Hello,

We supply secondary schools, many of them without reliable electricity, and need a simple optical microscope for pupils from twelve up. We expect to sell 20,000 a year. It should be priced above a toy and well below a laboratory instrument.

It has to work by daylight, with no mains or batteries. We want a low power under 90x for finding things, a top power of at least 250x and one between. Changing power should take a second and keep the specimen in view. Pupils must be able to focus unaided with either hand, and the focus must stay where it is left. The gap between lens and slide should open by at least 25 mm from focus so that slides can be changed, and the two must never be driven together, even with a slide 1.2 mm thick under a 0.17 mm cover glass. Pupils will force the focus control against its ends with about 1 N m, and press on the front edge of the stage with 100 N.

The eyepiece should be usable upright, for wet slides, and at any lean up to at least 40 degrees for a seated pupil. It must stay there and stand by itself.

It takes standard 76 x 26 x 1 mm slides and our 23.2 mm eyepieces, made for a 160 mm tube length. Eyepieces must not come out without a tool. Our slide carrier sits on two 2 mm pins, 34 mm apart and 49 mm behind the optical axis, with one M3 screw midway between them and 4.2 mm further back.

Our shelves give each one 350 mm of height, 170 mm of depth and 120 mm of width. Please keep it under 1.8 kg, since pupils carry it. Classrooms are dusty and humid. Our repair bench must be able to clean and readjust it with hand tools.

We have machining, gear cutting, presswork, moulding, painting and plating, and we buy from foundries, forges, extruders, optics houses and hardware catalogues.

Regards

# The design

## What the brief fixes

Daylight means a mirror under the stage. The 23.2 mm eyepiece and 160 mm tube length fix the upper optics. With a 15x eyepiece, objectives of 5x, 10x and 20x give 75x, 150x and 300x.

The height adds up from the table: stage top 78 mm, slide 1, focus distance 27.5, tube length 160, eyepiece top 16 and lift 34.5. That is 317 mm fully raised, under the 350 mm shelf. The 68 mm under the stage leaves room for a 38 mm mirror ring to turn over.

Three loads size the metal:

- 1 N m on a knob. On a 3 mm pitch radius this is 333 N at the rack and at either end stop.
- 100 N on the stage's front edge.
- The instrument's own weight at full lean.

## Choices that shape the stand

| Question | Chosen | Alternative | Why it loses |
|---|---|---|---|
| Seated viewing | Arm hinged in the foot, 0 to 45° | Fixed inclined head with a prism | Cannot be set upright or between, and adds a prism |
| What moves to focus | The tube, about 5 N | The stage | A hand's 100 N x 3 mm = 300 N mm would drive it down; the tube needs only 15 N mm of brake |
| Focus drive | Rack and pinion, 18.8 mm a turn | Screw of 1 mm pitch | About 35 turns for the lift, against under two |
| Changing power | Turret on an axis slanted 20° | Turret parallel to the tube | The idle 20x would hang 1.5 mm over the slide; slanted, it clears by over 12 mm |
| Foot | Solid cast iron | The same shape in aluminium | Loses over half a kilogram ahead of the heel, and with it most of the balance |
| Rack | Steel | Brass | About 1,000 MPa of tooth contact at 1 N m would dent it |

## Standing up at 45 degrees

A point on the tube 200 mm above the table swings to 44 mm behind the heel pads, so the foot must outweigh it. The shelf limits length, so the balance comes from iron: the foot is 136 mm long and solid. I estimate that the centre of gravity stays 14 mm inside the heel pads' centres. That leaves 21.4 N x 14 mm = 0.30 N m.

Friction holds the lean. A disc spring clamps the arm between nylon washers with 1,000 N. At an assumed friction of 0.2 and mean radii of 6.1 and 5.6 mm, that holds 0.2 x 1,000 x 11.7 mm = 2.3 N m. The tube asks for 5 N x 74 mm = 0.37 N m, and the arm adds to it. The bolt's head slides in one cheek and its square neck is keyed in the other, so the spring does not bend the cheeks together. A tooth in the foot stops the arm at both ends.

## Focus that stays put and survives force

The pinion has 12 teeth of module 0.5. Its flanks are 8 mm wide and, at the pitch point, curved to 3 x sin 20° = 1.03 mm. With 113,000 MPa as the contact modulus of steel on steel, the pressure there is √(44 N/mm x 113,000 / (π x 1.03)), or about 1,240 MPa. Where one tooth takes over alone, the radius is 0.84 mm and the pressure about 1,370 MPa; hence 42CrMo4 for both pieces, with a hardness that has still to be set. Wave washers under the knobs brake the shaft. They must give at least 15 N mm, which is 0.9 N at the 33 mm knob's rim.

A brass slide runs in a 60° dovetail in the arm. A bronze gib with three locked screws sets the play and takes up wear. At focus 62 mm of slide is guided, and at the top 27.5 mm.

Going down, the slide lands on an M3 set screw, the landing screw, that leaves the 20x tip 2.0 mm above the stage. It sits in thread lock and turns only with a hex key: a pupil could undo a thumbscrew there, and then drive the lens into the slide. One turn of the 20x in its own thread would lower it by 0.75 mm and do the same, so thread lock, with an activator, holds the objectives in the carrier. At an assumed 3 MPa each takes 3 x π x 14 x 2.6 x 7 = 2,400 N mm, or 2.4 N m, against perhaps 1 N m from fingers on its 18 mm grip. The lenses come out at the tip, so the objectives can stay in place for cleaning. Going up, a screw head on the rack meets a 3 mm pin. The landing screw's plate pries on its two M2.5 screws: 333 N x 10.5 / 3.6 = 970 N, or about 163 MPa in each core.

## Three powers on one specimen

All three objectives focus 27.5 mm under their shoulders. The eyepiece's field lens shrinks the image to 0.75 of its size, so the 8 mm field stop shows 8 / (0.75 x 20) = 0.53 mm of the specimen at 300x. Each objective should therefore come within 0.1 mm of the tube's axis. A leaf spring's dimple wedges on both edges of a notch, which leaves no play. The fixed dish above the carrier keeps dust off the idle lenses.

A set screw grips the eyepiece's smooth barrel by friction, but its cap, the tube around it and the collar would still unscrew by hand. So a second set screw, M2, locks the cap, with its tip in a groove 0.8 mm deep in the barrel. At an assumed friction of 0.2 in the thread and at the tip, 1 N m on the cap presses the groove's wall with 1,000 / (11 x 0.4) = 227 N. On the 1.3 mm² that the tip covers, that is about 175 MPa, and this aluminium yields at some 275. Thread lock holds the collar in the body tube and the eyepiece tube in the collar, with an activator, as their threads are anodised or chromed. At an assumed 3 MPa the smaller joint takes 3 x π x 26 x 4 x 13 = 12,700 N mm, or 12.7 N m. Neither has to be opened for cleaning.

## Stage and light

The stage is 105 x 96 mm: wide enough for a 76 mm slide, and deep enough for the slide carrier's holes behind the light. Two spring clips press a slide with about 1 N each. A disc with five apertures from 2 to 12 mm sets the contrast. The mirror is flat on one side and concave on the other.

The stage hangs on a 5 x 29 mm lug with two M3 screws. At 100 N the moment is 100 x 72 mm = 7.2 N m, which puts 78 MPa in the lug across its screw holes and about 510 N in each screw.

## Pieces and processes at 20,000 a year

| Pieces | Material | Process | What it asks of the shape |
|---|---|---|---|
| Foot | Cast iron | Sand cast, milled, broached, enamelled | Draft, round edges, no core |
| Arm | Aluminium A356 | Gravity die cast, milled, enamelled | Parting in the middle plane; dovetail open at both ends |
| Stage, turret dish | Aluminium A380 | Die cast, machined, painted | Thin ribbed walls, draft |
| Turret carrier | Zinc | Die cast, machined, chromed | Seats cut square to each objective |
| Body and eyepiece tubes, collar, nose, eyepiece parts, lens rings and spacer, knobs, mirror ring | Aluminium 6061 | Turned; painted, anodised or chromed, but knobs and mirror ring bare | Thread reliefs, chamfers |
| Objectives, nuts, bushes, clip posts and caps, pivot screw, stage insert | Brass C360 | Turned; most are plated | Bar sizes, drilled spanner holes |
| Pinion shaft, rack | 42CrMo4 | Shaft turned and hobbed, rack milled; both nickelled | Journals below the tooth root |
| Slide; gib | Brass; phosphor bronze | Milled; sawn from strip and milled | One section along the length |
| Clips, detent leaf, mirror fork | Stainless 301 | Stamped | One thickness, generous bends |
| Aperture disc | Steel DC01 | Stamped, blackened | Flat, round holes |
| Hinge bolt, shoulder screws | Steel C10C | Cold headed, threads rolled | Run-out or undercut at the shoulder |
| Stop plate | Steel S235 | Sawn from flat bar, drilled, painted | Stock section |

Lenses, mirror glasses, pads, washers, the disc spring, the click ball, pins and standard screws and nuts are bought. The click spring is wound from stainless wire.

## Order of assembly

1. Build the turret. Join tube, nose, collar, eyepiece tube, slide and rack, with thread lock on both of the collar's threads, then lock the turret on the nose.
2. Fit the stop plate, landing screw and gib to the arm, feed in the tube and set the gib.
3. Slip in the stop pin, the pinion shaft and its bushes. The 7.3 mm pinion passes through the 8 mm bush holes. Add washers, knobs and nuts, and set the drag.
4. Hinge the arm in the foot and set the nut with thread lock.
5. Add the finished stage, the mirror, the objectives, with thread lock on their threads, and the eyepiece. Set the landing screw for 2.0 mm between the 20x and the stage, and let thread lock run into its thread.

## Check against the brief

| Target | Verdict |
|---|---|
| Under 90x, at least 250x, one between | Met: 75x, 300x, 150x |
| Specimen stays in view between powers | To be tested, as is the change within a second |
| Daylight only; either hand | Met: mirror, a knob on each side |
| Pupils focus unaided | **Missed at 300x**; to be tested with a fine focus |
| Focus stays where left | To be tested with the washers' drag |
| Lift of 25 mm | Met: 34.5 mm |
| Lens kept off a 1.37 mm slide and cover | 2.0 - 1.37 = 0.63 mm is left, or 0.42 mm as the 20x swings in and its rim dips, the landing screw turns only with a hex key, and thread lock holds the 20x; to be tested under 333 N |
| 1 N m on the focus | To be tested, on the fine knobs too; tooth contact is the tightest point |
| 100 N on the stage | The lug's 78 MPa is half of A380's yield of about 160 MPa, before the notch at its holes; the screws' 510 N is well under the 2,900 N proof load of an M3 of grade 8.8. Lug and plate are to be tested. At a lean, this load swings the arm upright against its friction. The buyer is to be asked if it may: a lock would have to hold 100 N x 92 mm = 9.2 N m |
| Upright to 40°, stays and stands | **Missed:** reaches 45°, but there 2.4 N on the eyepiece starts to tip it; holding and balance to be tested with the pull-out heel |
| Slides, eyepiece, tube length, carrier | Met as drawn: 105 x 96 mm stage, 23.25 mm bore, 160 mm from shoulder to seat, pin holes 34 mm apart and 49 mm back, M3 at 53.2 mm. The fit of the 2.0 mm holes has to be set to the carrier's pins |
| Eyepiece needs a tool | Not shown for the barrel: a pull and twist by hand are to be tested, and if it slips, it needs a groove for the screw's tip. A set screw locks the cap, thread lock the tube and the collar |
| Shelf 350 x 170 x 120 mm | Met as drawn: 317 x 151 x 97 mm; to be checked again with the heel pushed in and the fine knobs on |
| Under 1.8 kg | **Missed: 2.18 kg** |
| Dust and humidity | To be tested; the blackened aperture disc and spring washers have the thinnest protection |
| Repair with hand tools | Met: hex keys, screwdrivers, a 5 mm spanner, pin spanners, a strap wrench for the objectives |
| Price | Not costed; to be worked out for 20,000 a year, with heel and fine focus |

The excess mass buys balance. Taking 0.38 kg out of the foot 50 mm ahead of the heel pads would cost 0.19 of the 0.30 N m. Even now, 0.30 N m / 127 mm = 2.4 N down on the eyepiece at full lean starts to lift the toes, so nobody may lean on it, and the foot is held while the arm is tilted. The foot needs a broad pull-out heel that reaches under the eyepiece, and without which the arm cannot lean; it is to be tested with a pupil leaning on the eyepiece. Its slides in the foot and its lock on the arm have to be worked out. The heel then carries the balance in place of iron, so the foot can and must shed the 0.38 kg and the weight of all that is added here.

There is no fine focus, to save a second drive. One millimetre at the knob's rim moves the tube 0.18 mm, while the depth of focus at 300x is about 0.006 mm. Each side needs a fine knob of at most 0.5 mm a turn: 1 mm at a 33 mm rim then moves the tube 0.5 / 104 = 0.005 mm. The lower stop must bound this travel too, and the fine drive must slip at both ends before it presses with more than 333 N: 1 N m on it would otherwise give 2π x 1,000 / 0.5 = 12,600 N, less friction. The gearing and its slipping clutch have to be worked out. The objectives have their own M14 thread, which keeps the turret small but shuts out standard ones. Nothing is sealed against liquid, and a wet slide can drip through the stage's hole onto the blackened steel disc, which must become stainless or be plated.

The model that follows still lacks the heel, the lighter foot, the fine focus and the stainless or plated disc. All four hold up its release, the pull-out heel first: without it the microscope can tip onto a pupil.

design.py (build123d, millimetres) builds the pieces and their assembly, and ends with product, the parts list, where each made piece names the folder of its shop programs. Its other words: bodies: what moves as one, the first standing still; joins: how the copies of a body hold; joints: a tree, each at 0 in the pose drawn; holds_by: the pair that keeps a setting, or hand, or load; flexible: thin and springy; stops: copies that meet at the end of a range; couples: gears, screws, belts and cables; followers: pushed along until they touch; springs: their two ends; order: each copy with the way it comes from, and how far; show: about six seconds of the product at work; tube: a soft hose that may be pinched shut; bends: pressed aside as the other moves; carries: the load of its use; yearly: how many are made in a year; spec: the ratings, loads, sizes and flows of such a product. Part 1 of 2:

FILE: design.py
"""Student microscope, 75x, 150x and 300x, with rack focus, a triple turret and a mirror."""

from functools import cache
from math import acos, cos, degrees, pi, radians, sin, sqrt, tan

from build123d import *


# The optical axis is the z axis, and the arm stands toward -x.
UP = (Align.CENTER, Align.CENTER, Align.MIN)
DOWN = (Align.CENTER, Align.CENTER, Align.MAX)
SIDES = (-1, 1)
EDGE = 0.3  # chamfer of turned edges
COARSE = {2: 0.4, 2.5: 0.45, 3: 0.5, 4: 0.7, 5: 0.8}  # ISO pitches
FINE, RELIEF_W, RELIEF_DEEP = 0.75, 1.3, 0.55  # threads of tubes and objectives
EXTRA_FINE, NECK_W, NECK_DEEP = 0.5, 1.1, 0.35  # threads of lens cells, and M3
WAVE_T, DRAG_GAP = 0.5, 0.85  # DIN 137 wave washers brake the knobs, in a gap that the nuts set; drawn flat
WAVE_GAP = 0.6  # light curved washers, pressed down from 0.9, hold turret, disc and fork on their seats; drawn as rings that fill this gap
PIN_PRESS, INSERT_PRESS = 0.02, 0.03  # interferences
DIE_STOCK, DIE_ROUND, KNURL_DEEP = 0.4, 0.5, 0.2

# Foot and hinge; the foot is solid iron, to balance the tilted arm
PAD_D, PAD_H, PADS = 10, 3, [(-74, 24), (50, 39)]
HEEL_X, HEEL_Y, WAIST, TOE_X, TOE_OUT, TOE_IN = -79, 27, (-10, 47.5), 57, 45, 31
LEG_R, LEG_TOP, BAY, THROAT_R, TOE_R = 250, 18.5, (3, 28.5), 18, 4
CHEEK_Y, CHEEK_R, SHOULDER, FLARE = 22, 11.5, (-50, 61), [(22.3, 41), (33, 26.5), (50, 19)]
FOOT_DRAFT, FOOT_ROUND, CREASE_R = 1.5, 2, 3
HINGE_X, HINGE_Z, HINGE_D, TILT = -44, 51, 8, 45
SLOT_W, SLOT_PLAY, SLOT_CAST, SLOT_Z = 28, 0.5, 26, 37  # between the cheeks: cast tapering down from SLOT_CAST, clear of the arm's tail, and milled above SLOT_Z, with play at the far one
TOOTH_R, TOOTH_FRONT, TOOTH_BACK = 16, 272, 250  # tilt stop: its top and faces about the hinge
HINGE_NUT_D, HINGE_NUT_T, HINGE_SEAT, HINGE_THREAD = 16, 5, 16.5, 5
HINGE_PIN_R, HINGE_PIN_D, NYLON_T = 5, 2.2, 1.6
# The bolt's head slides in the far cheek and its square in the near one, so nut and spring squeeze only the arm and the near cheek
HEAD_BORE, HEAD_H, BOLT_PLAY, BOLT_SLOT = 14, 8, 0.15, (1.6, 2)
BOLT_SHANK, BOLT_NECK, BOLT_L, SQUARE, SQUARE_HOLE = 27, 30.2, 36.5, 5.6, 5.8
HINGE_SPRING_BORE, HINGE_SPRING_T, HINGE_SPRING_H = 8.2, 0.9, 1  # DIN 2093 A 16 disc spring, pressed down from 1.25

# Arm
ARM_W, CROWN, ARM_ROUND, ARM_STOCK = 22, 2, 1.2, 0.5
BACK_X, BACK_Z, BACK_R = 5, 109, 99.5
HEAD_X, HEAD_TOP, HEAD_LOW, HEAD_REAR = -19.3, 191.5, 128.5, -52
HOOK, BELLY = [(-61, 132.5), (-72, 122)], (-67.5, 76)
TAIL_X, TAIL_LOW, SEAT_Z, SEAT_REAR, LAP_X = -24, 23, 62, -46, -54
HUB_D, HUB_W, HUB_STOCK, NECK_R, HEEL_R = 18, SLOT_W - 2 * NYLON_T, 1.2, 13, 25

# Focus drive
MODULE, TEETH, SHIFT, BACKLASH, PRESSURE, PINION_W = 0.5, 12, 0.3, 0.04, radians(20), 8
PITCH, PITCH_R = pi * MODULE, MODULE * TEETH / 2
TIP_R, ROOT_R = PITCH_R + MODULE * (1 + SHIFT), PITCH_R - MODULE * (1.25 - SHIFT)
FLAT_X, SLIDE_T, SLIDE_NECK, SLIDE_LAND, DOVETAIL = -19, 5.5, 8.4, 1, 60
SLIDE_LOW, SLIDE_L, SLIDE_SCREWS, SLIDE_SINK = 159, 81, (15, 68), 0.2
RACK_W, RACK_T, RACK_SCREWS, RACK_SINK, RACK_GAPS = 8, 2.5, (2.5, 76), 0.7, range(-6, 33)
RACK_X = FLAT_X - SLIDE_T
RACK_LINE = RACK_X - RACK_T + MODULE
RACK_SLOT_W, RACK_SLOT_X = RACK_W + 0.6, -30
# Three locked screws set a gib on the far flank until the slide runs without shake, and take up wear
GIB_T, GIB_PLAY, GIB_ROOM, GIB_SHORT = 1.8, 0.01, 0.1, 0.5
GIB_X, GIB_SEAT, GIB_SEAT_D, GIB_SCREWS = -22, 7.3, 2.6, (135, 160.5, 186)
PINION_X, PINION_Z = RACK_LINE - PITCH_R - SHIFT * MODULE, 176.5
SHAFT_D, SHAFT_PLAY, SHAFT_STEP, SHAFT_END, SHAFT_THREAD = 5, 0.04, 31.5, 38, 4
SHAFT_FLAT, SHAFT_FLAT_W = 2, 4  # for the knobs' set screws
BUSH_D, BUSH_SEAT, BUSH_PLAY, BUSH_IN, BUSH_OUT = 11.5, 8, 0.02, 4.5, 25  # the bushes slide out for service
BUSH_SET_Y = 7.6  # their set screws, in the top of the head
KNOB_D, KNOB_T, KNOB_HUB, KNOB_OUT, KNOB_SET = 33, 5, 13, 37, 28.8
KNOB_IN = BUSH_OUT + DRAG_GAP
KNOB_KNURLS, KNOB_KNURL_DEEP = 108, 0.4
KNOB_NUT_D, KNOB_NUT_T, KNOB_PIN_R, KNOB_PIN_D = 11, 4, 3.9, 1.5
DROP, RISE = 30, 5  # the tube's travel down to the landing screw, and up to the stop pin
# The head of the rack's lower screw meets a pin across the arm, which the bushes' shoulders keep in
STOP_HEAD_D, STOP_PIN_D, STOP_PIN_L, STOP_PIN_X, STOP_PIN_PLAY = 4.5, 3, 20, -28.8, 0.03
STOP_PIN_Z = SLIDE_LOW + RACK_SCREWS[0] + RISE + (STOP_HEAD_D + STOP_PIN_D) / 2
STOP_L, STOP_W, STOP_T, STOP_X, STOP_FIX = 13, ARM_W, 4, -21.8, (-28.7, 7.3)
LANDING_L = 5  # the slide lands on this set screw, which sits in thread lock

# Tubes and eyepiece
TUBE_D, TUBE_BORE, TUBE_LOW, TUBE_L, TUBE_THREAD, SPIGOT_L = 40, 32, 155, 86, 34, 6
COLLAR_D, COLLAR_T, COLLAR_STEP_D, COLLAR_H = 41, 4, 30, 7.5
DRAW_D, DRAW_THREAD, DRAW_SET = 27, 26, 15  # eyepiece tube
EYE_D, EYE_BORE, EYE_L = 23.2, 23.25, 20  # standard 23.2 mm eyepiece
OBJECTIVE_Z, TUBE_LENGTH = 136, 160  # standard mechanical tube length
EYE_Z = OBJECTIVE_Z + TUBE_LENGTH
DRAW_L = EYE_Z - TUBE_LOW - TUBE_L - COLLAR_H
CAP_D, CAP_H, CAP_TOP_D, CAP_TOP, CAP_HOLE, CAP_THREAD, CAP_THREAD_L = 29, 10, 9, 16, 7, 22, 7
CAP_GAP = 0.3  # under the cap, so that it clamps the lenses before it meets the barrel
CAP_NECK, CAP_SET, CAP_SET_L = (3.5, 0.8), 1.8, 4  # the barrel's groove (width, depth), and the set screw that locks the cap in it
EYE_LENS_D, EYE_LENS_Z, FIELD_LENS_D, FIELD_LENS_Z, LENS_RIM = 12, 11.5, 18, -8.5, 2  # 15x Huygens: f 12.5 and 25, 18.75 apart
EYE_LENS_R, FIELD_LENS_R = 6.5, 13
FIELD_STOP_D, FIELD_STOP_Z, LENS_PLAY, LENS_LEDGE = 8, -3, 0.1, 0.75
NOSE_D, NOSE_L, NOSE_FLANGE_D, NOSE_FLANGE_T, NOSE_PIN_R, NOSE_PIN_L, LIGHT_D = 16, 7, 36, 1.2, 13, 3, 12

# Turret: its own axis leans by SLANT and meets the tube's at APEX_Z, APEX above the carrier's bearing face
SLANT, APEX_Z, APEX, STATIONS = 20, 194, 54, 3
TURRET = Pos(0, 0, APEX_Z) * Rot(0, -SLANT, 0) * Pos(0, 0, -APEX)
RIM_X, RIM_LOW, RIM_TOP, CARRIER_LOW, CARRIER_FLOOR = -11.8, 138.2, 142, 137.5, 140.5  # as they lie under the tube
DISH_X, DISH_LOW, DISH_TOP, DISH_GAP, DISH_BOSS_D = -11, 143, 147.7, 0.4, 22
PIVOT_D, PIVOT_HUB_D, PIVOT_HUB_T, PIVOT_SINK, PIVOT_THREAD_L, PIVOT_HEAD = 5, 13, 5.5, 1.5, 5, (10, 2.5)
LOCK_Z, LOCK_ANGLE, LOCK_GROOVE, LOCK_GROOVE_W = 150.5, 135, 0.3, 2.5  # two screws lock the dish in a groove of the nose
LEAF_X, LEAF_T, LEAF_W, LEAF_TIP_W, LEAF_Z, LEAF_Y, LEAF_LOW, LEAF_TOP = -11.6, 0.4, 9, 5, 152, 2.4, 137, 154.5
DIMPLE_Z, DIMPLE_D, DIMPLE_H, DIMPLE_R, NOTCH_D, NOTCH_DEEP = 140, 0.9, 0.45, 0.6, 1.5, 0.4  # the dimple wedges on both edges of a notch and keeps the leaf off the rim
OBJECTIVES = {"20x": 26, "10x": 14.5, "5x": 9}  # length from the shoulder
PARFOCAL, SET_BACK = 27.5, {"20x": 0, "10x": 0, "5x": 7.5}  # all three focus this far under the shoulder, with their lens rings set so far in
OBJ_THREAD, OBJ_THREAD_L, OBJ_D, OBJ_FLANGE_D, OBJ_FLANGE_T, OBJ_CONE, OBJ_SEAT_D, OBJ_KNURLS = 14, 4.5, 12.5, 18, 2, 5, 17, 72
LENS_D, LENS_T, CELL_PLAY, SPACER_L = 7, 3.2, 0.03, 5.5  # LENS_T: from a doublet's flat face to its seat; the 20x has two, and a spacer
LENS_R = {"20x": 4.5, "back": 8.4, "10x": 7.95, "5x": 12.5}  # of their curved faces
RING_THREAD, RING_T, RING_PIN_R, RING_PIN_D, RING_PIN_L = 10.5, 2, 3.8, 1, 1
RING_SPARE, RING_RUN_OUT, CELL_LEAD = 0.2, 1, 0.2  # thread beyond the ring, its run-out, and the chamfer that leads the glass in
OBJ_BORE, OBJ_CLEAR, OBJ_STOP_T = 10.8, 5.2, 1  # the stop behind the glass gives apertures of 0.30, 0.15 and 0.08

# Stage
STAGE_Z, STAGE_REAR, STAGE_FRONT, STAGE_W, STAGE_T, STAGE_R, STAGE_HOLE = 78, -57, 48, 96, 10, 5, 17
DECK, STAGE_WALL, STAGE_DRAFT, STAGE_EDGE, BOSS_D, DISC_BOSS_D = 2.5, 2.5, 2, 1, 7, 9
LUG_T, LUG_W, LUG_LOW, LUG_Z, LUG_Y, RIB_Y, RIB_REAR, BEAM_Y = 5, 29, 50, 57, 5.5, 8, -42, 9
INSERT_X, INSERT_D, INSERT_L, PIN_HOLE, PIN_HOLE_D = -53.2, 4.5, 6, (-49, 17), 2
MARK_L, MARK_W, MARK_DEEP = 4, 11, 0.4
CLIP_AT, CLIP_TOE_IN, POST_D, POST_H, CLIP_CAP_H, CLIP_CAP_FLOOR = (-31, 31.5), 3, 8, 3.5, 3.1, 0.9
CLIP_T, CLIP_W, CLIP_BEND_R, CLIP_FREE = 0.4, 6.5, 2, 3
CLIP_PATH = [(-CLIP_W / 2, CLIP_T / 2), (5.5, CLIP_T / 2), (43, CLIP_T / 3 - POST_H), (46.5, 2.5 - POST_H)]
DISC_X, DISC_D, DISC_Z, APERTURES = 21, 61, 67.5, (12, 8, 5, 3, 2)
SCALLOPS, SCALLOP_DEEP, SCALLOP_R = 40, 1.2, 1  # a grip for the finger on the disc's rim
CLICK_R, CLICK_D, BALL_D, SPRING_D, SPRING_WIRE, SPRING_FREE, SPRING_TOP = 11, 2.3, 3, 2.8, 0.35, 9.5, 76
BALL_Z = DISC_Z + sqrt(BALL_D**2 - CLICK_D**2) / 2
SPRING_LOW = BALL_Z + sqrt(BALL_D**2 - (SPRING_D - 2 * SPRING_WIRE) ** 2) / 2
SHEET, STEM_D, STEM_HEAD, STEM_L, SCREW_SLOT = 0.8, 4, (9, 1.8), 5.5, (1, 0.9)  # disc and fork turn on shoulder screws

# Mirror
MIRROR_Z, MIRROR_ROLL, MIRROR_TIP = 29.5, -30, 17
MIRROR_D, MIRROR_T, MIRROR_BORE, GLASS_D, GLASS_T, GLASS_R = 38, 6.5, 28, 34, 1.5, 160
MIRROR_PIN_D, MIRROR_PIN_L, MIRROR_PIN_OUT = 2, 5, 1
FORK_R, FORK_W, FORK_TIP_W, FORK_FREE = 14, 10, 6, 5


def section(*corners):
    """A half section in the xz plane, from (radius, height) corners."""
    return Face(Wire.make_polygon([(r, 0, z) for r, z in corners]))


def band(d, low, high, edge=EDGE):
    """The corners of a turned band with both edges chamfered."""
    return (d / 2 - edge, low), (d / 2, low + edge), (d / 2, high - edge), (d / 2 - edge, high)


def spigot(d, shoulder, end, width=RELIEF_W, deep=RELIEF_DEEP):
    """The corners of a male thread, from its relief at the shoulder to its chamfered end."""
    way = 1 if end > shoulder else -1
    neck = shoulder + way * width
    return (d / 2 - deep, shoulder), (d / 2 - deep, neck), (d / 2, neck), (d / 2, end - way * deep), (d / 2 - deep, end)


def rolled(d, shoulder, end):
    """The corners of a thread rolled on a headed blank, from the shoulder down to its tip."""
    pitch = COARSE[d]
    blank = (d - 0.65 * pitch) / 2
    return (blank, shoulder), (blank, shoulder - pitch), (d / 2, shoulder - pitch), (d / 2, end), (0, end)


def tapped(d, depth):
    """A blind tapped hole down from the origin: the thread, three pitches of pilot and the drill's point."""
    r, floor = (d - COARSE[d]) / 2, -depth - 3 * COARSE[d]
    return Solid.revolve(section((0, 0), (d / 2, 0), (d / 2, -depth), (r, -depth), (r, floor), (0, floor - r / tan(radians(59)))), 360, Axis.Z)


def star(tip, root, count):
    """The corners of an outline with so many points."""
    return [(r * cos(pi * k / count), r * sin(pi * k / count)) for k, r in enumerate((tip, root) * count)]


def knurl(d, count, low, high, deep=KNURL_DEEP):
    """What a straight knurl presses out of a band between these heights."""
    with BuildPart() as grooves:
        with BuildSketch(Plane.XY.offset(low)):
            Circle(d)
            Polygon(*star(d / 2 + deep / 4, d / 2 - deep, count), align=None, mode=Mode.SUBTRACT)
        extrude(amount=high - low)
    return grooves.part


def facing(origin, way):
    """A place whose z axis points that way."""
    return Plane(origin, z_dir=way).location


def from_hinge(r, angle):
    return HINGE_X + r * cos(radians(angle)), HINGE_Z + r * sin(radians(angle))


def nearest(things, x, y):
    return things.sort_by_distance((x, y, 0))[0]


def creases(part, inside=False):
    """The edges at which two faces meet at an angle, or only those in inside corners."""
    normals = {}
    for face in part.faces():
        for edge in face.edges():
            normals.setdefault(edge, []).append(face.normal_at(edge @ 0.5))
    sharp = {edge: n for edge, n in normals.items() if len(n) == 2 and n[0].get_angle(n[1]) > 3}
    return ShapeList(edge for edge, (a, b) in sharp.items() if not inside or part.is_inside(edge @ 0.5 + (a - b).normalized() * 0.05))


# ---- Stand


@cache
def foot_casting(stock=0):
    """The foot as cast, with this much stock under its sole."""
    toe, heel = TOE_X + 2, HEEL_X - 2
    with BuildSketch() as plan:
        with BuildLine():
            leg = RadiusArc((toe, TOE_OUT), WAIST, -LEG_R)
            hip = TangentArc(leg @ 1, (heel, HEEL_Y - 1), tangent=leg % 1)
            Line((toe, TOE_OUT), (toe, TOE_IN))
            inner = Line((toe, TOE_IN), BAY)
            mirror(about=Plane.XZ)
            Line(hip @ 1, (heel, 1 - HEEL_Y))
            TangentArc(BAY, (BAY[0], -BAY[1]), tangent=inner % 1)
        make_face()
    with BuildPart() as slot:  # the room between the cheeks, and the tooth that stops the tilt
        with BuildSketch(Plane.XZ) as side:
            rise = HINGE_Z - LEG_TOP
            tooth = [from_hinge(r / abs(sin(radians(a))), a) for r, a in ((rise, TOOTH_BACK), (TOOTH_R, TOOTH_BACK), (TOOTH_R, TOOTH_FRONT), (rise, TOOTH_FRONT))]
            Polygon((heel, LEG_TOP), *tooth, (-30, LEG_TOP), (-20, LEG_TOP - 2), (-20, 70), (heel, 70), align=None)
            fillet([nearest(side.vertices(), *p) for p in tooth], 1.5)
        extrude(amount=SLOT_W, both=True)
        with BuildSketch(Plane.YZ.shift_origin((0, 0, LEG_TOP - 2))):
            Trapezoid(SLOT_CAST, 60, 91, align=(Align.CENTER, Align.MIN))
        extrude(amount=100, both=True, mode=Mode.INTERSECT)
    with BuildPart() as foot:
        extrude(plan.sketch, HINGE_Z + 2 * CHEEK_R, dir=(0, 0, 1), taper=FOOT_DRAFT)
        with BuildSketch(Plane.YZ) as front:  # the cheeks flare out into the legs
            with BuildLine():
                Polyline((0, 70), (CHEEK_Y - 0.5, 70), FLARE[0])
                ThreePointArc(*FLARE)
                Polyline(FLARE[2], (FLARE[2][0], -1), (0, -1))
                mirror(about=Plane.YZ)
            make_face()
            fillet([nearest(front.vertices(), s * FLARE[0][0], FLARE[0][1]) for s in SIDES], CHEEK_R)
        extrude(amount=100, both=True, mode=Mode.INTERSECT)
        flanks = foot.faces().filter_by(GeomType.CONE).filter_by(lambda f: abs(f.center().Y) > TOE_IN)
        fillet(flanks.edges().filter_by(lambda e: e.bounding_box().min.Z > 10), CREASE_R)
        with BuildSketch(Plane.XZ) as side:  # heel, back, hinge boss, throat and legs
            with BuildLine():
                sole = PAD_H - stock
                rear = PolarLine((HEEL_X, PAD_H), 12, 90 - FOOT_DRAFT)
                back = TangentArc(rear @ 1, SHOULDER, tangent=rear % 1)
                boss = TangentArc(back @ 1, from_hinge(CHEEK_R, 2), tangent=back % 1)
                neck = PolarLine(boss @ 1, (boss @ 1).Y - LEG_TOP, direction=boss % 1, length_mode=LengthMode.VERTICAL)
                lean = tan(radians(FOOT_DRAFT))
                Polyline(neck @ 1, (TOE_X - (LEG_TOP - PAD_H) * lean, LEG_TOP), (TOE_X + stock * lean, sole), (HEEL_X - stock * lean, sole))
                if stock:
                    Line((HEEL_X - stock * lean, sole), rear @ 0)
            make_face()
            fillet(nearest(side.vertices(), (neck @ 1).X, LEG_TOP), THROAT_R)
            fillet(nearest(side.vertices(), TOE_X, LEG_TOP), TOE_R)
        extrude(amount=60, both=True, mode=Mode.INTERSECT)
        fillet(creases(foot.part).filter_by(lambda e: e.center().Z > PAD_H + 1), FOOT_ROUND)
        add(slot.part, mode=Mode.SUBTRACT)
    return foot.part

def make_foot():
    with BuildPart() as foot:
        add(foot_casting())
        with Locations((HINGE_X, SLOT_PLAY / 2, SLOT_Z)):
            Box(70, SLOT_W + SLOT_PLAY, 40, align=UP, mode=Mode.SUBTRACT)
        with Locations(facing((HINGE_X, -HINGE_SEAT, HINGE_Z), (0, -1, 0))):
            Cylinder(HINGE_NUT_D / 2 + 0.25, 10, align=UP, mode=Mode.SUBTRACT)
            Box(SQUARE_HOLE, SQUARE_HOLE, HINGE_SEAT, align=DOWN, mode=Mode.SUBTRACT)
        with Locations(facing((HINGE_X, 0, HINGE_Z), (0, 1, 0))):
            Cylinder(HEAD_BORE / 2, SLOT_W, align=UP, mode=Mode.SUBTRACT)
    return foot.part


@cache
def arm_casting():
    """The arm as cast: flat sides, a crowned rim, a hub on each side and stock on head and tail."""
    stock, shoulder = CROWN + ARM_STOCK, TOOTH_BACK - TILT
    front, top, low, nose, lap = HEAD_X + stock, HEAD_TOP + stock, HEAD_LOW - stock, TAIL_X + stock, SEAT_Z + stock
    crest = (BACK_X - sqrt(BACK_R**2 - (top - BACK_Z) ** 2), top)
    heel, notch = from_hinge(HEEL_R, shoulder), [from_hinge(NECK_R, a) for a in (TOOTH_FRONT, shoulder)]
    tail = from_hinge((HINGE_Z - TAIL_LOW) / -sin(radians(TOOTH_FRONT)), TOOTH_FRONT)
    with BuildSketch() as outline:
        with BuildLine():
            RadiusArc(heel, crest, BACK_R)
            Polyline(crest, (front, top), (front, low), (HEAD_REAR, low))
            hook = ThreePointArc((HEAD_REAR, low), *HOOK)
            belly = TangentArc(hook @ 1, BELLY, tangent=hook % 1)
            TangentArc(belly @ 1, (LAP_X, lap), tangent=belly % 1)
            Polyline((LAP_X, lap), (nose, lap), (nose, TAIL_LOW), tail, notch[0])
            RadiusArc(*notch, NECK_R)
            Line(notch[1], heel)
        make_face()
        for corners, radius in (([crest, (LAP_X, lap)], 10), (notch, 1.5), ([(front, top), (front, low), (HEAD_REAR, low), (nose, lap), (nose, TAIL_LOW), tail, heel], 3.5)):
            fillet([nearest(outline.vertices(), *p) for p in corners], radius)
    flank = offset(outline.sketch, -CROWN)
    with BuildPart() as arm:
        loft([Plane.XZ.offset(y) * s for y, s in ((-ARM_W / 2, flank), (0, outline.sketch), (ARM_W / 2, flank))])
        fillet(arm.faces().filter_by(Plane.XZ).edges(), ARM_ROUND)
        with Locations(*[facing((HINGE_X, s * ARM_W / 2, HINGE_Z), (0, s, 0)) for s in SIDES]):
            Cone(HUB_D / 2, HUB_D / 2 - 0.2, (HUB_W - ARM_W) / 2 + HUB_STOCK, align=UP)
        fillet(arm.edges().filter_by(GeomType.CIRCLE).filter_by(lambda e: abs(e.radius - HUB_D / 2) < 0.01), DIE_ROUND)
    return arm.part

def dovetail_half(x):
    """Half the slide's width at x."""
    return SLIDE_NECK / 2 + (FLAT_X - x) / tan(radians(DOVETAIL))


def make_arm():
    with BuildPart() as arm:
        add(arm_casting())
        with BuildSketch(Plane.XZ):  # milled faces of head, stage seat and tail
            Polygon((-70, HEAD_TOP), (HEAD_X, HEAD_TOP), (HEAD_X, HEAD_LOW), (LAP_X - 4, HEAD_LOW), (LAP_X - 4, 100), (SEAT_REAR, 100), (SEAT_REAR, SEAT_Z),
                    (TAIL_X, SEAT_Z), (TAIL_X, 0), (0, 0), (0, 200), (-70, 200), align=None)
        extrude(amount=ARM_W, both=True, mode=Mode.SUBTRACT)
        with BuildSketch(Plane.XY.offset(HEAD_LOW)):  # dovetail way and the rack's slot
            way = [(x, dovetail_half(x)) for x in (FLAT_X, RACK_X)]
            Polygon(*[(x, y + GIB_T + GIB_ROOM) for x, y in way], *[(x, -y) for x, y in way[::-1]], align=None)
            with Locations((RACK_X, 0)):
                Rectangle(2 * (RACK_X - RACK_SLOT_X), RACK_SLOT_W)
        extrude(amount=HEAD_TOP - HEAD_LOW, mode=Mode.SUBTRACT)
        with Locations(*[facing((HINGE_X, s * HUB_W / 2, HINGE_Z), (0, s, 0)) for s in SIDES]):
            Cylinder(HUB_D, HUB_STOCK, align=UP, mode=Mode.SUBTRACT)
        for x, z, d in ((HINGE_X, HINGE_Z, HINGE_D), (PINION_X, PINION_Z, BUSH_SEAT), (STOP_PIN_X, STOP_PIN_Z, STOP_PIN_D + STOP_PIN_PLAY)):
            with Locations(facing((x, 0, z), (0, 1, 0))):
                Hole(d / 2)
        with Locations(*[facing((TAIL_X, y, z), (1, 0, 0)) for y, z in ((-LUG_Y, LUG_Z), (LUG_Y, LUG_Z), (0, MIRROR_Z))]):
            add(tapped(3, 9), mode=Mode.SUBTRACT)
        with Locations(*[facing((STOP_FIX[0], s * STOP_FIX[1], HEAD_LOW), (0, 0, -1)) for s in SIDES]):
            add(tapped(2.5, 5.5), mode=Mode.SUBTRACT)
        with Locations(*[(PINION_X, s * BUSH_SET_Y, PINION_Z) for s in SIDES]):
            Cylinder(1.5, HEAD_TOP - PINION_Z, align=UP, mode=Mode.SUBTRACT)
        with Locations(*[facing((GIB_X, 0, z), (0, 1, 0)) for z in GIB_SCREWS]):
            Cylinder(1.25, ARM_W, align=UP, mode=Mode.SUBTRACT)
    return arm.part


def slotted_screw(head, shank, slot):
    """A headed screw: its head (diameter, height) stands on z = 0, the shank's corners run down to the tip."""
    with BuildPart() as screw:
        revolve(section((0, head[1]), (head[0] / 2 - 0.5, head[1]), (head[0] / 2, head[1] - 0.5), (head[0] / 2, 0), *shank))
        with Locations((0, 0, head[1])):
            Box(2 * head[0], *slot, align=DOWN, mode=Mode.SUBTRACT)
    return screw.part


def round_bolt():
    r = (HINGE_D - BOLT_PLAY) / 2
    return slotted_screw((HEAD_BORE - BOLT_PLAY, HEAD_H), [(r, 0), (r, -BOLT_NECK), *rolled(HINGE_THREAD, -BOLT_NECK, -BOLT_L)], BOLT_SLOT)


def make_hinge_bolt():
    with BuildPart() as bolt:
        add(round_bolt())
        with BuildSketch(Plane.XY.offset(-BOLT_NECK)):
            Circle(HINGE_D)
            Rectangle(SQUARE, SQUARE, mode=Mode.SUBTRACT)
        extrude(amount=BOLT_NECK - BOLT_SHANK, mode=Mode.SUBTRACT)
    return bolt.part


def make_shoulder_screw():
    """Its thread is undercut, so that the shoulder seats."""
    grip = SHEET + WAVE_GAP
    tip = -grip - STEM_L
    return slotted_screw(STEM_HEAD, [(STEM_D / 2, 0), (STEM_D / 2, -grip), *spigot(3, -grip, tip, NECK_W, NECK_DEEP)[:3], (1.5, tip), (0, tip)], SCREW_SLOT)


def spanner_nut(d, height, thread, pin_r, pin_d):
    with BuildPart() as nut:
        revolve(section((thread / 2, 0), *band(d, 0, height), (thread / 2, height)))
        with PolarLocations(pin_r, 2):
            Hole(pin_d / 2)
    return nut.part


def make_hinge_nut():
    """It is set with medium-strength thread lock, so that it rocks with the bolt in the square's play and keeps the spring's load."""
    return spanner_nut(HINGE_NUT_D, HINGE_NUT_T, HINGE_THREAD, HINGE_PIN_R, HINGE_PIN_D)


# ---- Focus drive


def make_slide():
    """Its origin lies on the optical axis, level with its lower end; so does the rack's."""
    land = RACK_X + SLIDE_LAND
    half = [(FLAT_X, SLIDE_NECK / 2), (land, dovetail_half(land)), (RACK_X, dovetail_half(land))]
    with BuildPart() as slide:
        with BuildSketch():
            Polygon(*half, *[(x, -y) for x, y in half[::-1]], align=None)
        extrude(amount=SLIDE_L)
        with Locations(*[facing((RACK_X, 0, z), (-1, 0, 0)) for z in SLIDE_SCREWS]):
            CounterSinkHole(1.35, 2.8 + SLIDE_SINK, counter_sink_angle=90)
        for z, d in zip(RACK_SCREWS, (2.5, 2)):
            with Locations(facing((RACK_X, 0, z), (-1, 0, 0))):
                Hole(d / 2)
    return slide.part


GIB_SECTION = [(x, dovetail_half(x) + y) for x, y in ((RACK_X, GIB_PLAY), (HEAD_X, GIB_PLAY), (HEAD_X, GIB_T), (RACK_X, GIB_T))]


def make_gib():
    """It is drawn where it stands; the screws' tips keep it there by its seats."""
    with BuildPart() as gib:
        with BuildSketch(Plane.XY.offset(HEAD_LOW + GIB_SHORT)):
            Polygon(*GIB_SECTION, align=None)
        extrude(amount=HEAD_TOP - HEAD_LOW - 2 * GIB_SHORT, dir=(0, 0, 1))
        with Locations(*[facing((GIB_X, GIB_SEAT, z), (0, 1, 0)) for z in GIB_SCREWS]):
            Cylinder(GIB_SEAT_D / 2, GIB_T, align=UP, mode=Mode.SUBTRACT)
    return gib.part


def make_rack():
    with BuildPart() as rack:
        with Locations((RACK_X - RACK_T / 2, 0, 0)):
            Box(RACK_T, RACK_W, SLIDE_L, align=UP)
        with BuildSketch(Plane.XZ):
            with Locations(*[(RACK_LINE - MODULE, PINION_Z - SLIDE_LOW + k * PITCH) for k in RACK_GAPS]):
                Trapezoid(PITCH / 2 + 2 * MODULE * tan(PRESSURE), 2.25 * MODULE, 90 - degrees(PRESSURE), rotation=-90, align=(Align.CENTER, Align.MIN))
        extrude(amount=RACK_W, both=True, mode=Mode.SUBTRACT)
        lower, upper = [facing((RACK_X - RACK_T, 0, z), (-1, 0, 0)) for z in RACK_SCREWS]
        with Locations(lower):
            Hole(1.35)
        with Locations(upper):
            CounterBoreHole(1.1, 2.15, RACK_SINK)
    return rack.part


def flank_point(r, side):
    """A point of the involute at radius r, on one side of the tooth that points along +x."""
    base = PITCH_R * cos(PRESSURE)
    roll = acos(base / max(r, base))
    half = (PITCH / 2 + 2 * SHIFT * MODULE * tan(PRESSURE) - BACKLASH) / (2 * PITCH_R) + tan(PRESSURE) - PRESSURE - tan(roll) + roll
    return r * cos(half), side * r * sin(half)


def make_pinion():
    journal, end = (SHAFT_D - SHAFT_PLAY) / 2, SHAFT_THREAD / 2
    with BuildPart() as pinion:
        with BuildSketch(Plane.XZ):
            with BuildLine():
                Polyline((0, 0), (journal, 0), (journal, SHAFT_STEP - 0.5), (end, SHAFT_STEP), (end, SHAFT_END - 1))
                TangentArc((0, SHAFT_END), (end, SHAFT_END - 1), tangent=(1, 0))
                Line((0, SHAFT_END), (0, 0))
            make_face()
        revolve(axis=Axis.Z)
        with Locations((-SHAFT_FLAT, 0, KNOB_SET)):
            Box(2, SHAFT_D, SHAFT_FLAT_W, align=(Align.MAX, Align.CENTER, Align.CENTER), mode=Mode.SUBTRACT)
        mirror(about=Plane.XY)
        with BuildSketch() as tooth:
            with BuildLine():
                base = PITCH_R * cos(PRESSURE)
                for s in SIDES:
                    Line((0, 0), flank_point(base, s))
                    ThreePointArc(*[flank_point(r, s) for r in (base, PITCH_R + SHIFT * MODULE, TIP_R)])
                ThreePointArc(flank_point(TIP_R, -1), (TIP_R, 0), flank_point(TIP_R, 1))
            blade = make_face()
            with PolarLocations(0, TEETH):
                add(blade)
            Circle(ROOT_R)
        extrude(amount=PINION_W / 2, both=True)
    return pinion.part


def make_bush():
    """Its heights, and the knob's, run out from the arm's middle plane."""
    seat = (BUSH_SEAT - BUSH_PLAY) / 2
    with BuildPart() as bush:
        revolve(section((SHAFT_D / 2, BUSH_IN), (seat - EDGE, BUSH_IN), (seat, BUSH_IN + 0.8), (seat, ARM_W / 2), (BUSH_D / 2, ARM_W / 2),
                        *band(BUSH_D, ARM_W / 2, BUSH_OUT)[2:], (SHAFT_D / 2, BUSH_OUT)))
    return bush.part


def make_knob():
    disc, recess, floor = KNOB_OUT - KNOB_T, KNOB_NUT_D / 2 + 0.25, KNOB_OUT - KNOB_NUT_T
    with BuildPart() as knob:
        revolve(section((SHAFT_D / 2, KNOB_IN), *band(KNOB_HUB, KNOB_IN, disc)[:2], (KNOB_HUB / 2, disc), *band(KNOB_D, disc, KNOB_OUT),
                        (recess, KNOB_OUT), (recess, floor), (SHAFT_D / 2, floor)))
        add(knurl(KNOB_D, KNOB_KNURLS, disc, KNOB_OUT, KNOB_KNURL_DEEP), mode=Mode.SUBTRACT)
        with Locations(facing((0, 0, KNOB_SET), (-1, 0, 0))):
            Cylinder(1.5, KNOB_HUB, align=UP, mode=Mode.SUBTRACT)
    return knob.part


def make_knob_nut():
    return spanner_nut(KNOB_NUT_D, KNOB_NUT_T, SHAFT_THREAD, KNOB_PIN_R, KNOB_PIN_D)


def make_stop_plate():
    """Its origin lies on the optical axis, level with its underside."""
    with BuildPart() as plate:
        with Locations((HEAD_X - STOP_L / 2, 0, 0)):
            Box(STOP_L, STOP_W, STOP_T, align=UP)
        with Locations((STOP_X, 0, 0)):
            Hole(1.5)
        with Locations(*[facing((STOP_FIX[0], s * STOP_FIX[1], 0), (0, 0, -1)) for s in SIDES]):
            CounterSinkHole(1.35, 2.8, counter_sink_angle=90)
    return plate.part


# ---- Tubes and eyepiece


def make_body_tube():
    deep = SPIGOT_L + 1
    with BuildPart() as tube:
        revolve(section((NOSE_FLANGE_D / 2, 0), *band(TUBE_D, 0, TUBE_L), (TUBE_THREAD / 2, TUBE_L), (TUBE_THREAD / 2, TUBE_L - deep),
                        ((TUBE_THREAD - FINE) / 2, TUBE_L - deep), ((TUBE_THREAD - FINE) / 2, TUBE_L - deep - 2), (TUBE_BORE / 2, TUBE_L - deep - 2),
                        (TUBE_BORE / 2, deep + 3), ((TUBE_THREAD - FINE) / 2, deep + 3), ((TUBE_THREAD - FINE) / 2, deep + 1), (TUBE_THREAD / 2, deep + 1),
                        (TUBE_THREAD / 2, NOSE_FLANGE_T), (NOSE_FLANGE_D / 2, NOSE_FLANGE_T)))
        split(bisect_by=Plane.YZ.offset(FLAT_X))
        with Locations(*[facing((0, 0, SLIDE_LOW - TUBE_LOW + z), (-1, 0, 0)) for z in SLIDE_SCREWS]):
            Cylinder(1.25, TUBE_D, align=UP, mode=Mode.SUBTRACT)
    return tube.part


def make_collar():
    """Thread lock holds it in the body tube, and the eyepiece tube in it."""
    with BuildPart() as collar:
        revolve(section((DRAW_THREAD / 2, -SPIGOT_L), *spigot(TUBE_THREAD, 0, -SPIGOT_L)[::-1], *band(COLLAR_D, 0, COLLAR_T),
                        (COLLAR_STEP_D / 2, COLLAR_T), *band(COLLAR_STEP_D, 0, COLLAR_H)[2:], (DRAW_THREAD / 2, COLLAR_H)))
    return collar.part


def make_eyepiece_tube():
    with BuildPart() as tube:
        revolve(section((EYE_BORE / 2, -SPIGOT_L), *spigot(DRAW_THREAD, 0, -SPIGOT_L)[::-1], (DRAW_D / 2, 0), *band(DRAW_D, 0, DRAW_L)[2:],
                        (EYE_BORE / 2 + EDGE, DRAW_L), (EYE_BORE / 2, DRAW_L - EDGE)))
        with Locations(facing((0, 0, DRAW_L - DRAW_SET), (-1, 0, 0))):
            Cylinder(1, DRAW_D, align=UP, mode=Mode.SUBTRACT)
    return tube.part


def make_eyepiece_barrel():
    """The eyepiece's heights run from its seat on the tube."""
    cell, clear = (FIELD_LENS_D + LENS_PLAY) / 2, FIELD_LENS_D / 2 - LENS_LEDGE
    with BuildPart() as barrel:
        revolve(section((clear, -EYE_L), *band(EYE_D, -EYE_L, 0)[:2], (EYE_D / 2, -CAP_GAP), *spigot(CAP_THREAD, -CAP_GAP, CAP_THREAD_L, *CAP_NECK),
                        (cell, CAP_THREAD_L), (cell, FIELD_LENS_Z), (clear, FIELD_LENS_Z)))
    return barrel.part


def make_eyepiece_cap():
    cell, ledge, deep = (EYE_LENS_D + LENS_PLAY) / 2, EYE_LENS_Z + LENS_RIM, CAP_THREAD_L + 1
    minor, room = (CAP_THREAD - EXTRA_FINE) / 2, FIELD_LENS_D / 2 + 0.2
    with BuildPart() as cap:
        revolve(section((CAP_THREAD / 2, 0), *band(CAP_D, 0, CAP_H), (CAP_D / 2 - 1.5, CAP_H), (CAP_TOP_D / 2, CAP_TOP), (CAP_HOLE / 2, CAP_TOP),
                        (CAP_HOLE / 2, ledge), (cell, ledge), (cell, EYE_LENS_Z + 0.2), (room, EYE_LENS_Z + 0.2), (room, deep + 2),
                        (minor, deep + 2), (minor, deep), (CAP_THREAD / 2, deep)))
        with Locations(facing((0, 0, CAP_SET), (-1, 0, 0))):
            Cylinder(1, CAP_D, align=UP, mode=Mode.SUBTRACT)
    return cap.part


def make_field_stop():
    """A spacer between the lenses, with the stop in the eye lens's focal plane."""
    low, lower, upper = FIELD_LENS_Z + LENS_RIM, FIELD_LENS_D / 2 - LENS_LEDGE, EYE_LENS_D / 2 - LENS_LEDGE
    with BuildPart() as stop:
        revolve(section((lower, low), (FIELD_LENS_D / 2, low), *band(FIELD_LENS_D, low, EYE_LENS_Z)[2:], (upper, EYE_LENS_Z),
                        (upper, FIELD_STOP_Z), (FIELD_STOP_D / 2, FIELD_STOP_Z), (FIELD_STOP_D / 2, FIELD_STOP_Z - 1), (lower, FIELD_STOP_Z - 1)))
    return stop.part


def make_nose():
    """Closes the body tube and carries the turret."""
    groove, neck = LOCK_Z - TUBE_LOW, (NOSE_D - SHAFT_PLAY) / 2
    with BuildPart() as nose:
        revolve(section((LIGHT_D / 2, -NOSE_L), (neck - EDGE, -NOSE_L), (neck, EDGE - NOSE_L), (neck, groove - LOCK_GROOVE_W / 2),
                        (NOSE_D / 2 - LOCK_GROOVE, groove - LOCK_GROOVE_W / 2), (NOSE_D / 2 - LOCK_GROOVE, groove + LOCK_GROOVE_W / 2),
                        (neck, groove + LOCK_GROOVE_W / 2), (neck, 0), (NOSE_FLANGE_D / 2 - 0.1, 0), (NOSE_FLANGE_D / 2 - 0.1, NOSE_FLANGE_T),
                        *spigot(TUBE_THREAD, NOSE_FLANGE_T, NOSE_FLANGE_T + SPIGOT_L), (LIGHT_D / 2, NOSE_FLANGE_T + SPIGOT_L)))
        with PolarLocations(NOSE_PIN_R, 2, 90):  # blind holes for a pin spanner
            Cylinder(HINGE_PIN_D / 2, NOSE_PIN_L, align=UP, mode=Mode.SUBTRACT)
    return nose.part


# ---- Turret


def slanted(x, z):
    """The (radius, height) about the turret's axis of a corner that lies at x, z under the tube."""
    point = (TURRET.inverse() * Pos(x, 0, z)).position
    return -point.X, point.Z


def on_cone(z, r):
    """The corner at radius r on the turret's cone that lies level at z under the tube."""
    return r, APEX - (APEX_Z - z) / cos(radians(SLANT)) + r * tan(radians(SLANT))


def station(k):
    """Objective k's shoulder in the carrier's own frame; station 0 stands in line with the tube."""
    return Rot(0, 0, 360 / STATIONS * k) * TURRET.inverse() * Pos(0, 0, OBJECTIVE_Z)


RIM_R, RIM_H = slanted(RIM_X, RIM_TOP)

@cache
def carrier_casting():
    hub = PIVOT_HUB_D / 2
    with BuildPart() as carrier:
        revolve(section((0, DIE_STOCK), (hub + 2.5, DIE_STOCK), on_cone(CARRIER_FLOOR, RIM_R - 2.7), (RIM_R - 2, RIM_H), (RIM_R, RIM_H), slanted(RIM_X, RIM_LOW),
                        slanted(RIM_X + 1, CARRIER_LOW), on_cone(CARRIER_LOW, hub + 0.5), (hub, -PIVOT_HUB_T), (0, -PIVOT_HUB_T)))
        with Locations(*[station(k) * Pos(0, 0, -DIE_STOCK) for k in range(STATIONS)]):
            Cone(OBJ_SEAT_D / 2, OBJ_SEAT_D / 2 + 1.6, 3.2, align=UP)
        with Locations((0, 0, -PIVOT_HUB_T)):  # cored lead for the pivot
            Cone(PIVOT_D / 2 - DIE_STOCK, PIVOT_D / 2 - 0.7, PIVOT_HUB_T - 1, align=UP, mode=Mode.SUBTRACT)
        fillet(creases(carrier.part, inside=True), DIE_ROUND)
    return carrier.part


def make_carrier():
    with BuildPart() as carrier:
        add(carrier_casting())
        Cylinder(PIVOT_HUB_D / 2 + 3, 1, align=UP, mode=Mode.SUBTRACT)
        Hole(PIVOT_D / 2)
        with Locations(*[station(k) for k in range(STATIONS)]):
            Cylinder(OBJ_SEAT_D / 2 + 1, 1, align=DOWN, mode=Mode.SUBTRACT)
            Cylinder(OBJ_THREAD / 2, 8, align=UP, mode=Mode.SUBTRACT)
            with Locations((RIM_X + NOTCH_DEEP - NOTCH_D / 2, 0, 0)):
                Cylinder(NOTCH_D / 2, 10, align=UP, mode=Mode.SUBTRACT)
    return carrier.part


@cache
def dish_casting():
    """It is drawn where it stands, with its boss upright."""
    hub, low, top = PIVOT_HUB_D / 2, RIM_H + DISH_GAP, TUBE_LOW + DIE_STOCK
    with BuildPart() as dish:
        with BuildSketch(Plane((LEAF_X - DIE_STOCK, 0, top))):  # pad for the detent
            RectangleRounded(4, LEAF_W + 1, 1, align=(Align.MIN, Align.CENTER))
        extrude(amount=RIM_LOW - top, taper=-1.5)
        split(bisect_by=Plane(TURRET).offset(low))
        bowl = section((0, -DIE_STOCK), (hub - 0.5, -DIE_STOCK), on_cone(DISH_LOW, hub + 1.5), on_cone(DISH_LOW, RIM_R - 2.2), (RIM_R - 0.5, low),
                       slanted(DISH_X, DISH_TOP), on_cone(DISH_TOP, hub), (0, on_cone(DISH_TOP, hub)[1]))
        revolve(TURRET * bowl, Plane(TURRET).location.z_axis)
        with Locations((0, 0, top)):
            Cone(DISH_BOSS_D / 2 + 0.3, DISH_BOSS_D / 2, top - DISH_LOW - 2.5, align=DOWN)
            Cone(NOSE_D / 2 - 0.9, NOSE_D / 2 - DIE_STOCK, NOSE_L + 0.5, align=DOWN, mode=Mode.SUBTRACT)
        fillet(creases(dish.part, inside=True).filter_by(lambda e: e.length > DISH_BOSS_D), DIE_ROUND)
    return dish.part

def dish_screws():
    """The mouths of the tapped holes for the two lock screws and the detent's two screws."""
    locks = [Rot(0, 0, s * LOCK_ANGLE) * facing((DISH_BOSS_D / 2 + 0.2, 0, LOCK_Z), (1, 0, 0)) for s in SIDES]
    return locks + [facing((LEAF_X, s * LEAF_Y, LEAF_Z), (-1, 0, 0)) for s in SIDES]


def make_dish():
    with BuildPart() as dish:
        add(dish_casting())
        with Locations(TURRET):
            Cylinder(PIVOT_HUB_D / 2, 1, align=DOWN, mode=Mode.SUBTRACT)
            Cylinder(PIVOT_D / 2, PIVOT_SINK, align=UP, mode=Mode.SUBTRACT)
            Cylinder(1.5, 8, align=UP, mode=Mode.SUBTRACT)
        with Locations((0, 0, TUBE_LOW)):
            Cylinder(DISH_BOSS_D / 2 + 3, 1, align=UP, mode=Mode.SUBTRACT)
            CounterBoreHole(LIGHT_D / 2, NOSE_D / 2, NOSE_L + 0.5)
        split(bisect_by=Plane.YZ.offset(LEAF_X))
        with Locations(*dish_screws()):
            Cylinder(1, 6, align=DOWN, mode=Mode.SUBTRACT)
    return dish.part


def make_pivot_screw():
    (d, height), r, grip = PIVOT_HEAD, (PIVOT_D - SHAFT_PLAY) / 2, WAVE_GAP + PIVOT_HUB_T + PIVOT_SINK
    with BuildPart() as screw:
        revolve(section((0, height), (d / 4, height), (d / 2, 1), (d / 2, 0), (r, 0), (r, -grip), *spigot(3, -grip, -grip - PIVOT_THREAD_L, NECK_W, NECK_DEEP), (0, -grip - PIVOT_THREAD_L)))
        with Locations((0, 0, height)):
            Box(d, *SCREW_SLOT, align=DOWN, mode=Mode.SUBTRACT)
    return screw.part


LEAF_OUTLINE = [(-LEAF_W / 2, LEAF_TOP), (-LEAF_W / 2, LEAF_Z - 3), (-LEAF_TIP_W / 2, LEAF_LOW), (LEAF_TIP_W / 2, LEAF_LOW), (LEAF_W / 2, LEAF_Z - 3), (LEAF_W / 2, LEAF_TOP)]


def make_detent():
    with BuildPart() as leaf:
        with BuildSketch() as blank:
            Polygon(*[(x, z - DIMPLE_Z) for x, z in LEAF_OUTLINE], align=None)
            fillet(blank.vertices(), 1)
            with Locations(*[(s * LEAF_Y, LEAF_Z - DIMPLE_Z) for s in SIDES]):
                Circle(1.1, mode=Mode.SUBTRACT)
        extrude(amount=LEAF_T)
        with Locations((0, 0, LEAF_T)):
            Cone(DIMPLE_D / 2 + DIMPLE_H, DIMPLE_D / 2, DIMPLE_H, align=UP)
        fillet(leaf.edges().sort_by(Axis.Z)[-1], DIMPLE_R)
        Cone(DIMPLE_D / 2 + DIMPLE_H, DIMPLE_D / 2, DIMPLE_H, align=UP, mode=Mode.SUBTRACT)
    return leaf.part


def lens_seats(power):
    """The heights of the front lens's flat face and of the stop on which the last lens bears."""
    front = SET_BACK[power] + RING_T - OBJECTIVES[power]
    return front, front + LENS_T + (SPACER_L + LENS_T) * (power == "20x")


def make_objective(power):
    """Its origin is its shoulder; the lenses go in from the tip. Thread lock holds it in the carrier."""
    tip, cell, minor = -OBJECTIVES[power], (LENS_D + CELL_PLAY) / 2, (RING_THREAD - EXTRA_FINE) / 2
    front, stop = lens_seats(power)
    mouth = front + RING_SPARE + RING_RUN_OUT
    with BuildPart() as barrel:
        revolve(section((RING_THREAD / 2, tip), *band(OBJ_D, tip, 0)[:2], (OBJ_D / 2, -OBJ_CONE), (OBJ_FLANGE_D / 2, -OBJ_FLANGE_T), *band(OBJ_FLANGE_D, tip, 0)[2:],
                        *spigot(OBJ_THREAD, 0, OBJ_THREAD_L), (OBJ_CLEAR / 2, OBJ_THREAD_L), (OBJ_CLEAR / 2, stop), (cell, stop),
                        (cell, mouth + CELL_LEAD), (cell + CELL_LEAD, mouth), (minor, mouth), (minor, front + RING_SPARE), (RING_THREAD / 2, front + RING_SPARE)))
        add(knurl(OBJ_FLANGE_D, OBJ_KNURLS, -OBJ_CONE, 0), mode=Mode.SUBTRACT)
        if stop < 0:  # the long barrels are opened out behind the stop
            with Locations((0, 0, OBJ_THREAD_L)):
                Cylinder(OBJ_BORE / 2, OBJ_THREAD_L - stop - OBJ_STOP_T, align=DOWN, mode=Mode.SUBTRACT)
    return barrel.part


def make_lens_spacer():
    return sleeve(LENS_D, OBJ_CLEAR, SPACER_L)


def make_lens_ring():
    with BuildPart() as ring:
        revolve(section((OBJ_CLEAR / 2, 0), *band(RING_THREAD, 0, RING_T), (OBJ_CLEAR / 2, RING_T)))
        with PolarLocations(RING_PIN_R, 2):  # blind holes for a pin spanner
            Cylinder(RING_PIN_D / 2, RING_PIN_L, align=UP, mode=Mode.SUBTRACT)
    return ring.part


# ---- Stage and mirror


@cache
def stage_casting():
    """Its origin is the middle of the hole in its finished top."""
    middle, length, deck = (STAGE_FRONT + STAGE_REAR) / 2, STAGE_FRONT - STAGE_REAR, Plane.XY.offset(-DECK)
    ribs = STAGE_T - DECK - 1
    with BuildPart() as stage:
        with BuildSketch(Plane((middle, 0, -STAGE_T))):
            RectangleRounded(length, STAGE_W, STAGE_R)
        extrude(amount=STAGE_T + DIE_STOCK, taper=1)
        fillet(stage.edges().group_by(Axis.Z)[-1], STAGE_EDGE + DIE_STOCK)
        with BuildSketch(Plane((middle, 0, -STAGE_T))):
            RectangleRounded(length - 2 * STAGE_WALL, STAGE_W - 2 * STAGE_WALL, STAGE_R - 2)
        extrude(amount=STAGE_T - DECK, taper=STAGE_DRAFT, mode=Mode.SUBTRACT)
        fillet(stage.edges().filter_by_position(Axis.Z, -DECK, -DECK), 1)
        lug, seat = TAIL_X + LUG_T / 2, STAGE_Z - SEAT_Z + DIE_STOCK - DECK
        webs = [((lug, 0), STAGE_WALL, STAGE_W - 2, ribs), (((DISC_X + STAGE_FRONT - 1) / 2, 0), STAGE_FRONT - 1 - DISC_X, STAGE_WALL, ribs - 1),
                ((lug, 0), LUG_T + 2, LUG_W, STAGE_Z - LUG_LOW - DECK)]
        for s in SIDES:
            webs += [(((STAGE_REAR + 1 + lug) / 2, s * RIB_Y), lug - STAGE_REAR - 1, STAGE_WALL, ribs), (((RIB_REAR + lug) / 2, s * RIB_Y), lug - RIB_REAR, STAGE_WALL + 1, seat),
                     (((lug + STAGE_FRONT - 1) / 2, s * BEAM_Y), STAGE_FRONT - 1 - lug, STAGE_WALL, ribs - 0.5)]
        for at, x, y, depth in webs:
            with BuildSketch(deck), Locations(at):
                RectangleRounded(x, y, 1)
            extrude(amount=depth, dir=(0, 0, -1), taper=1.5)
        bosses = [((CLIP_AT[0], s * CLIP_AT[1]), BOSS_D, ribs) for s in SIDES] + [((0, 0), STAGE_HOLE + 2 * STAGE_WALL, ribs), ((DISC_X + CLICK_R, 0), BOSS_D, ribs + 1),
                                                                                ((DISC_X, 0), DISC_BOSS_D, STAGE_Z - DISC_Z + DIE_STOCK - DECK)]
        for at, d, depth in bosses:
            with Locations(deck), Locations(at):
                Cone(d / 2, d / 2 + 0.4, depth, align=DOWN)
        with Locations(deck):  # the light's hole is cored up to the deck
            Cone(STAGE_HOLE / 2 - DIE_STOCK, STAGE_HOLE / 2 - 2 * DIE_STOCK, ribs, align=DOWN, mode=Mode.SUBTRACT)
        with Locations(deck), Locations((INSERT_X + 0.5, 0)):
            Cone(BOSS_D / 2, BOSS_D / 2 + 0.2, ribs - 1, align=DOWN)
        fillet(creases(stage.part, inside=True).filter_by_position(Axis.Z, -DECK - 0.01, 0.01 - DECK), DIE_ROUND)
        with Locations((STAGE_FRONT, 0, -MARK_DEEP)):  # shallow recess at the front edge
            Box(2 * MARK_L, MARK_W, 1, align=UP, mode=Mode.SUBTRACT)
    return stage.part


def make_stage():
    with BuildPart() as stage:
        add(stage_casting())
        split(bisect_by=Plane.XY, keep=Keep.BOTTOM)
        with Locations((TAIL_X - 15, 0, SEAT_Z - STAGE_Z), (TAIL_X + LUG_T + 15, 0, SEAT_Z - STAGE_Z)):  # seat and both faces of the lug
            Box(30, LUG_W, 20, align=DOWN, mode=Mode.SUBTRACT)
        with Locations(*[facing((TAIL_X + LUG_T, s * LUG_Y, LUG_Z - STAGE_Z), (1, 0, 0)) for s in SIDES]):
            Hole(1.7, LUG_T)
        with Locations(facing((DISC_X, 0, DISC_Z - STAGE_Z), (0, 0, -1))):
            Cylinder(DISC_BOSS_D / 2 + 1, 1, align=UP, mode=Mode.SUBTRACT)
            add(tapped(3, 6.5), mode=Mode.SUBTRACT)
        with Locations((DISC_X + CLICK_R, 0, SPRING_TOP - STAGE_Z)):
            Cylinder(BALL_D / 2 + 0.05, STAGE_T, align=DOWN, mode=Mode.SUBTRACT)
        for (x, y), d in (((0, 0), STAGE_HOLE), (CLIP_AT, 3), (PIN_HOLE, PIN_HOLE_D), ((INSERT_X, 0), INSERT_D)):
            with Locations(*{(x, s * y, 0) for s in SIDES}):
                Hole(d / 2)
    return stage.part


def make_insert():
    """Takes the M3 screw of a slide carrier."""
    # it is knurled, and drawn smooth
    with BuildPart() as insert:
        revolve(section((1.5, -INSERT_L), *band(INSERT_D + INSERT_PRESS, -INSERT_L, 0, 0.2), (1.5, 0)))
    return insert.part
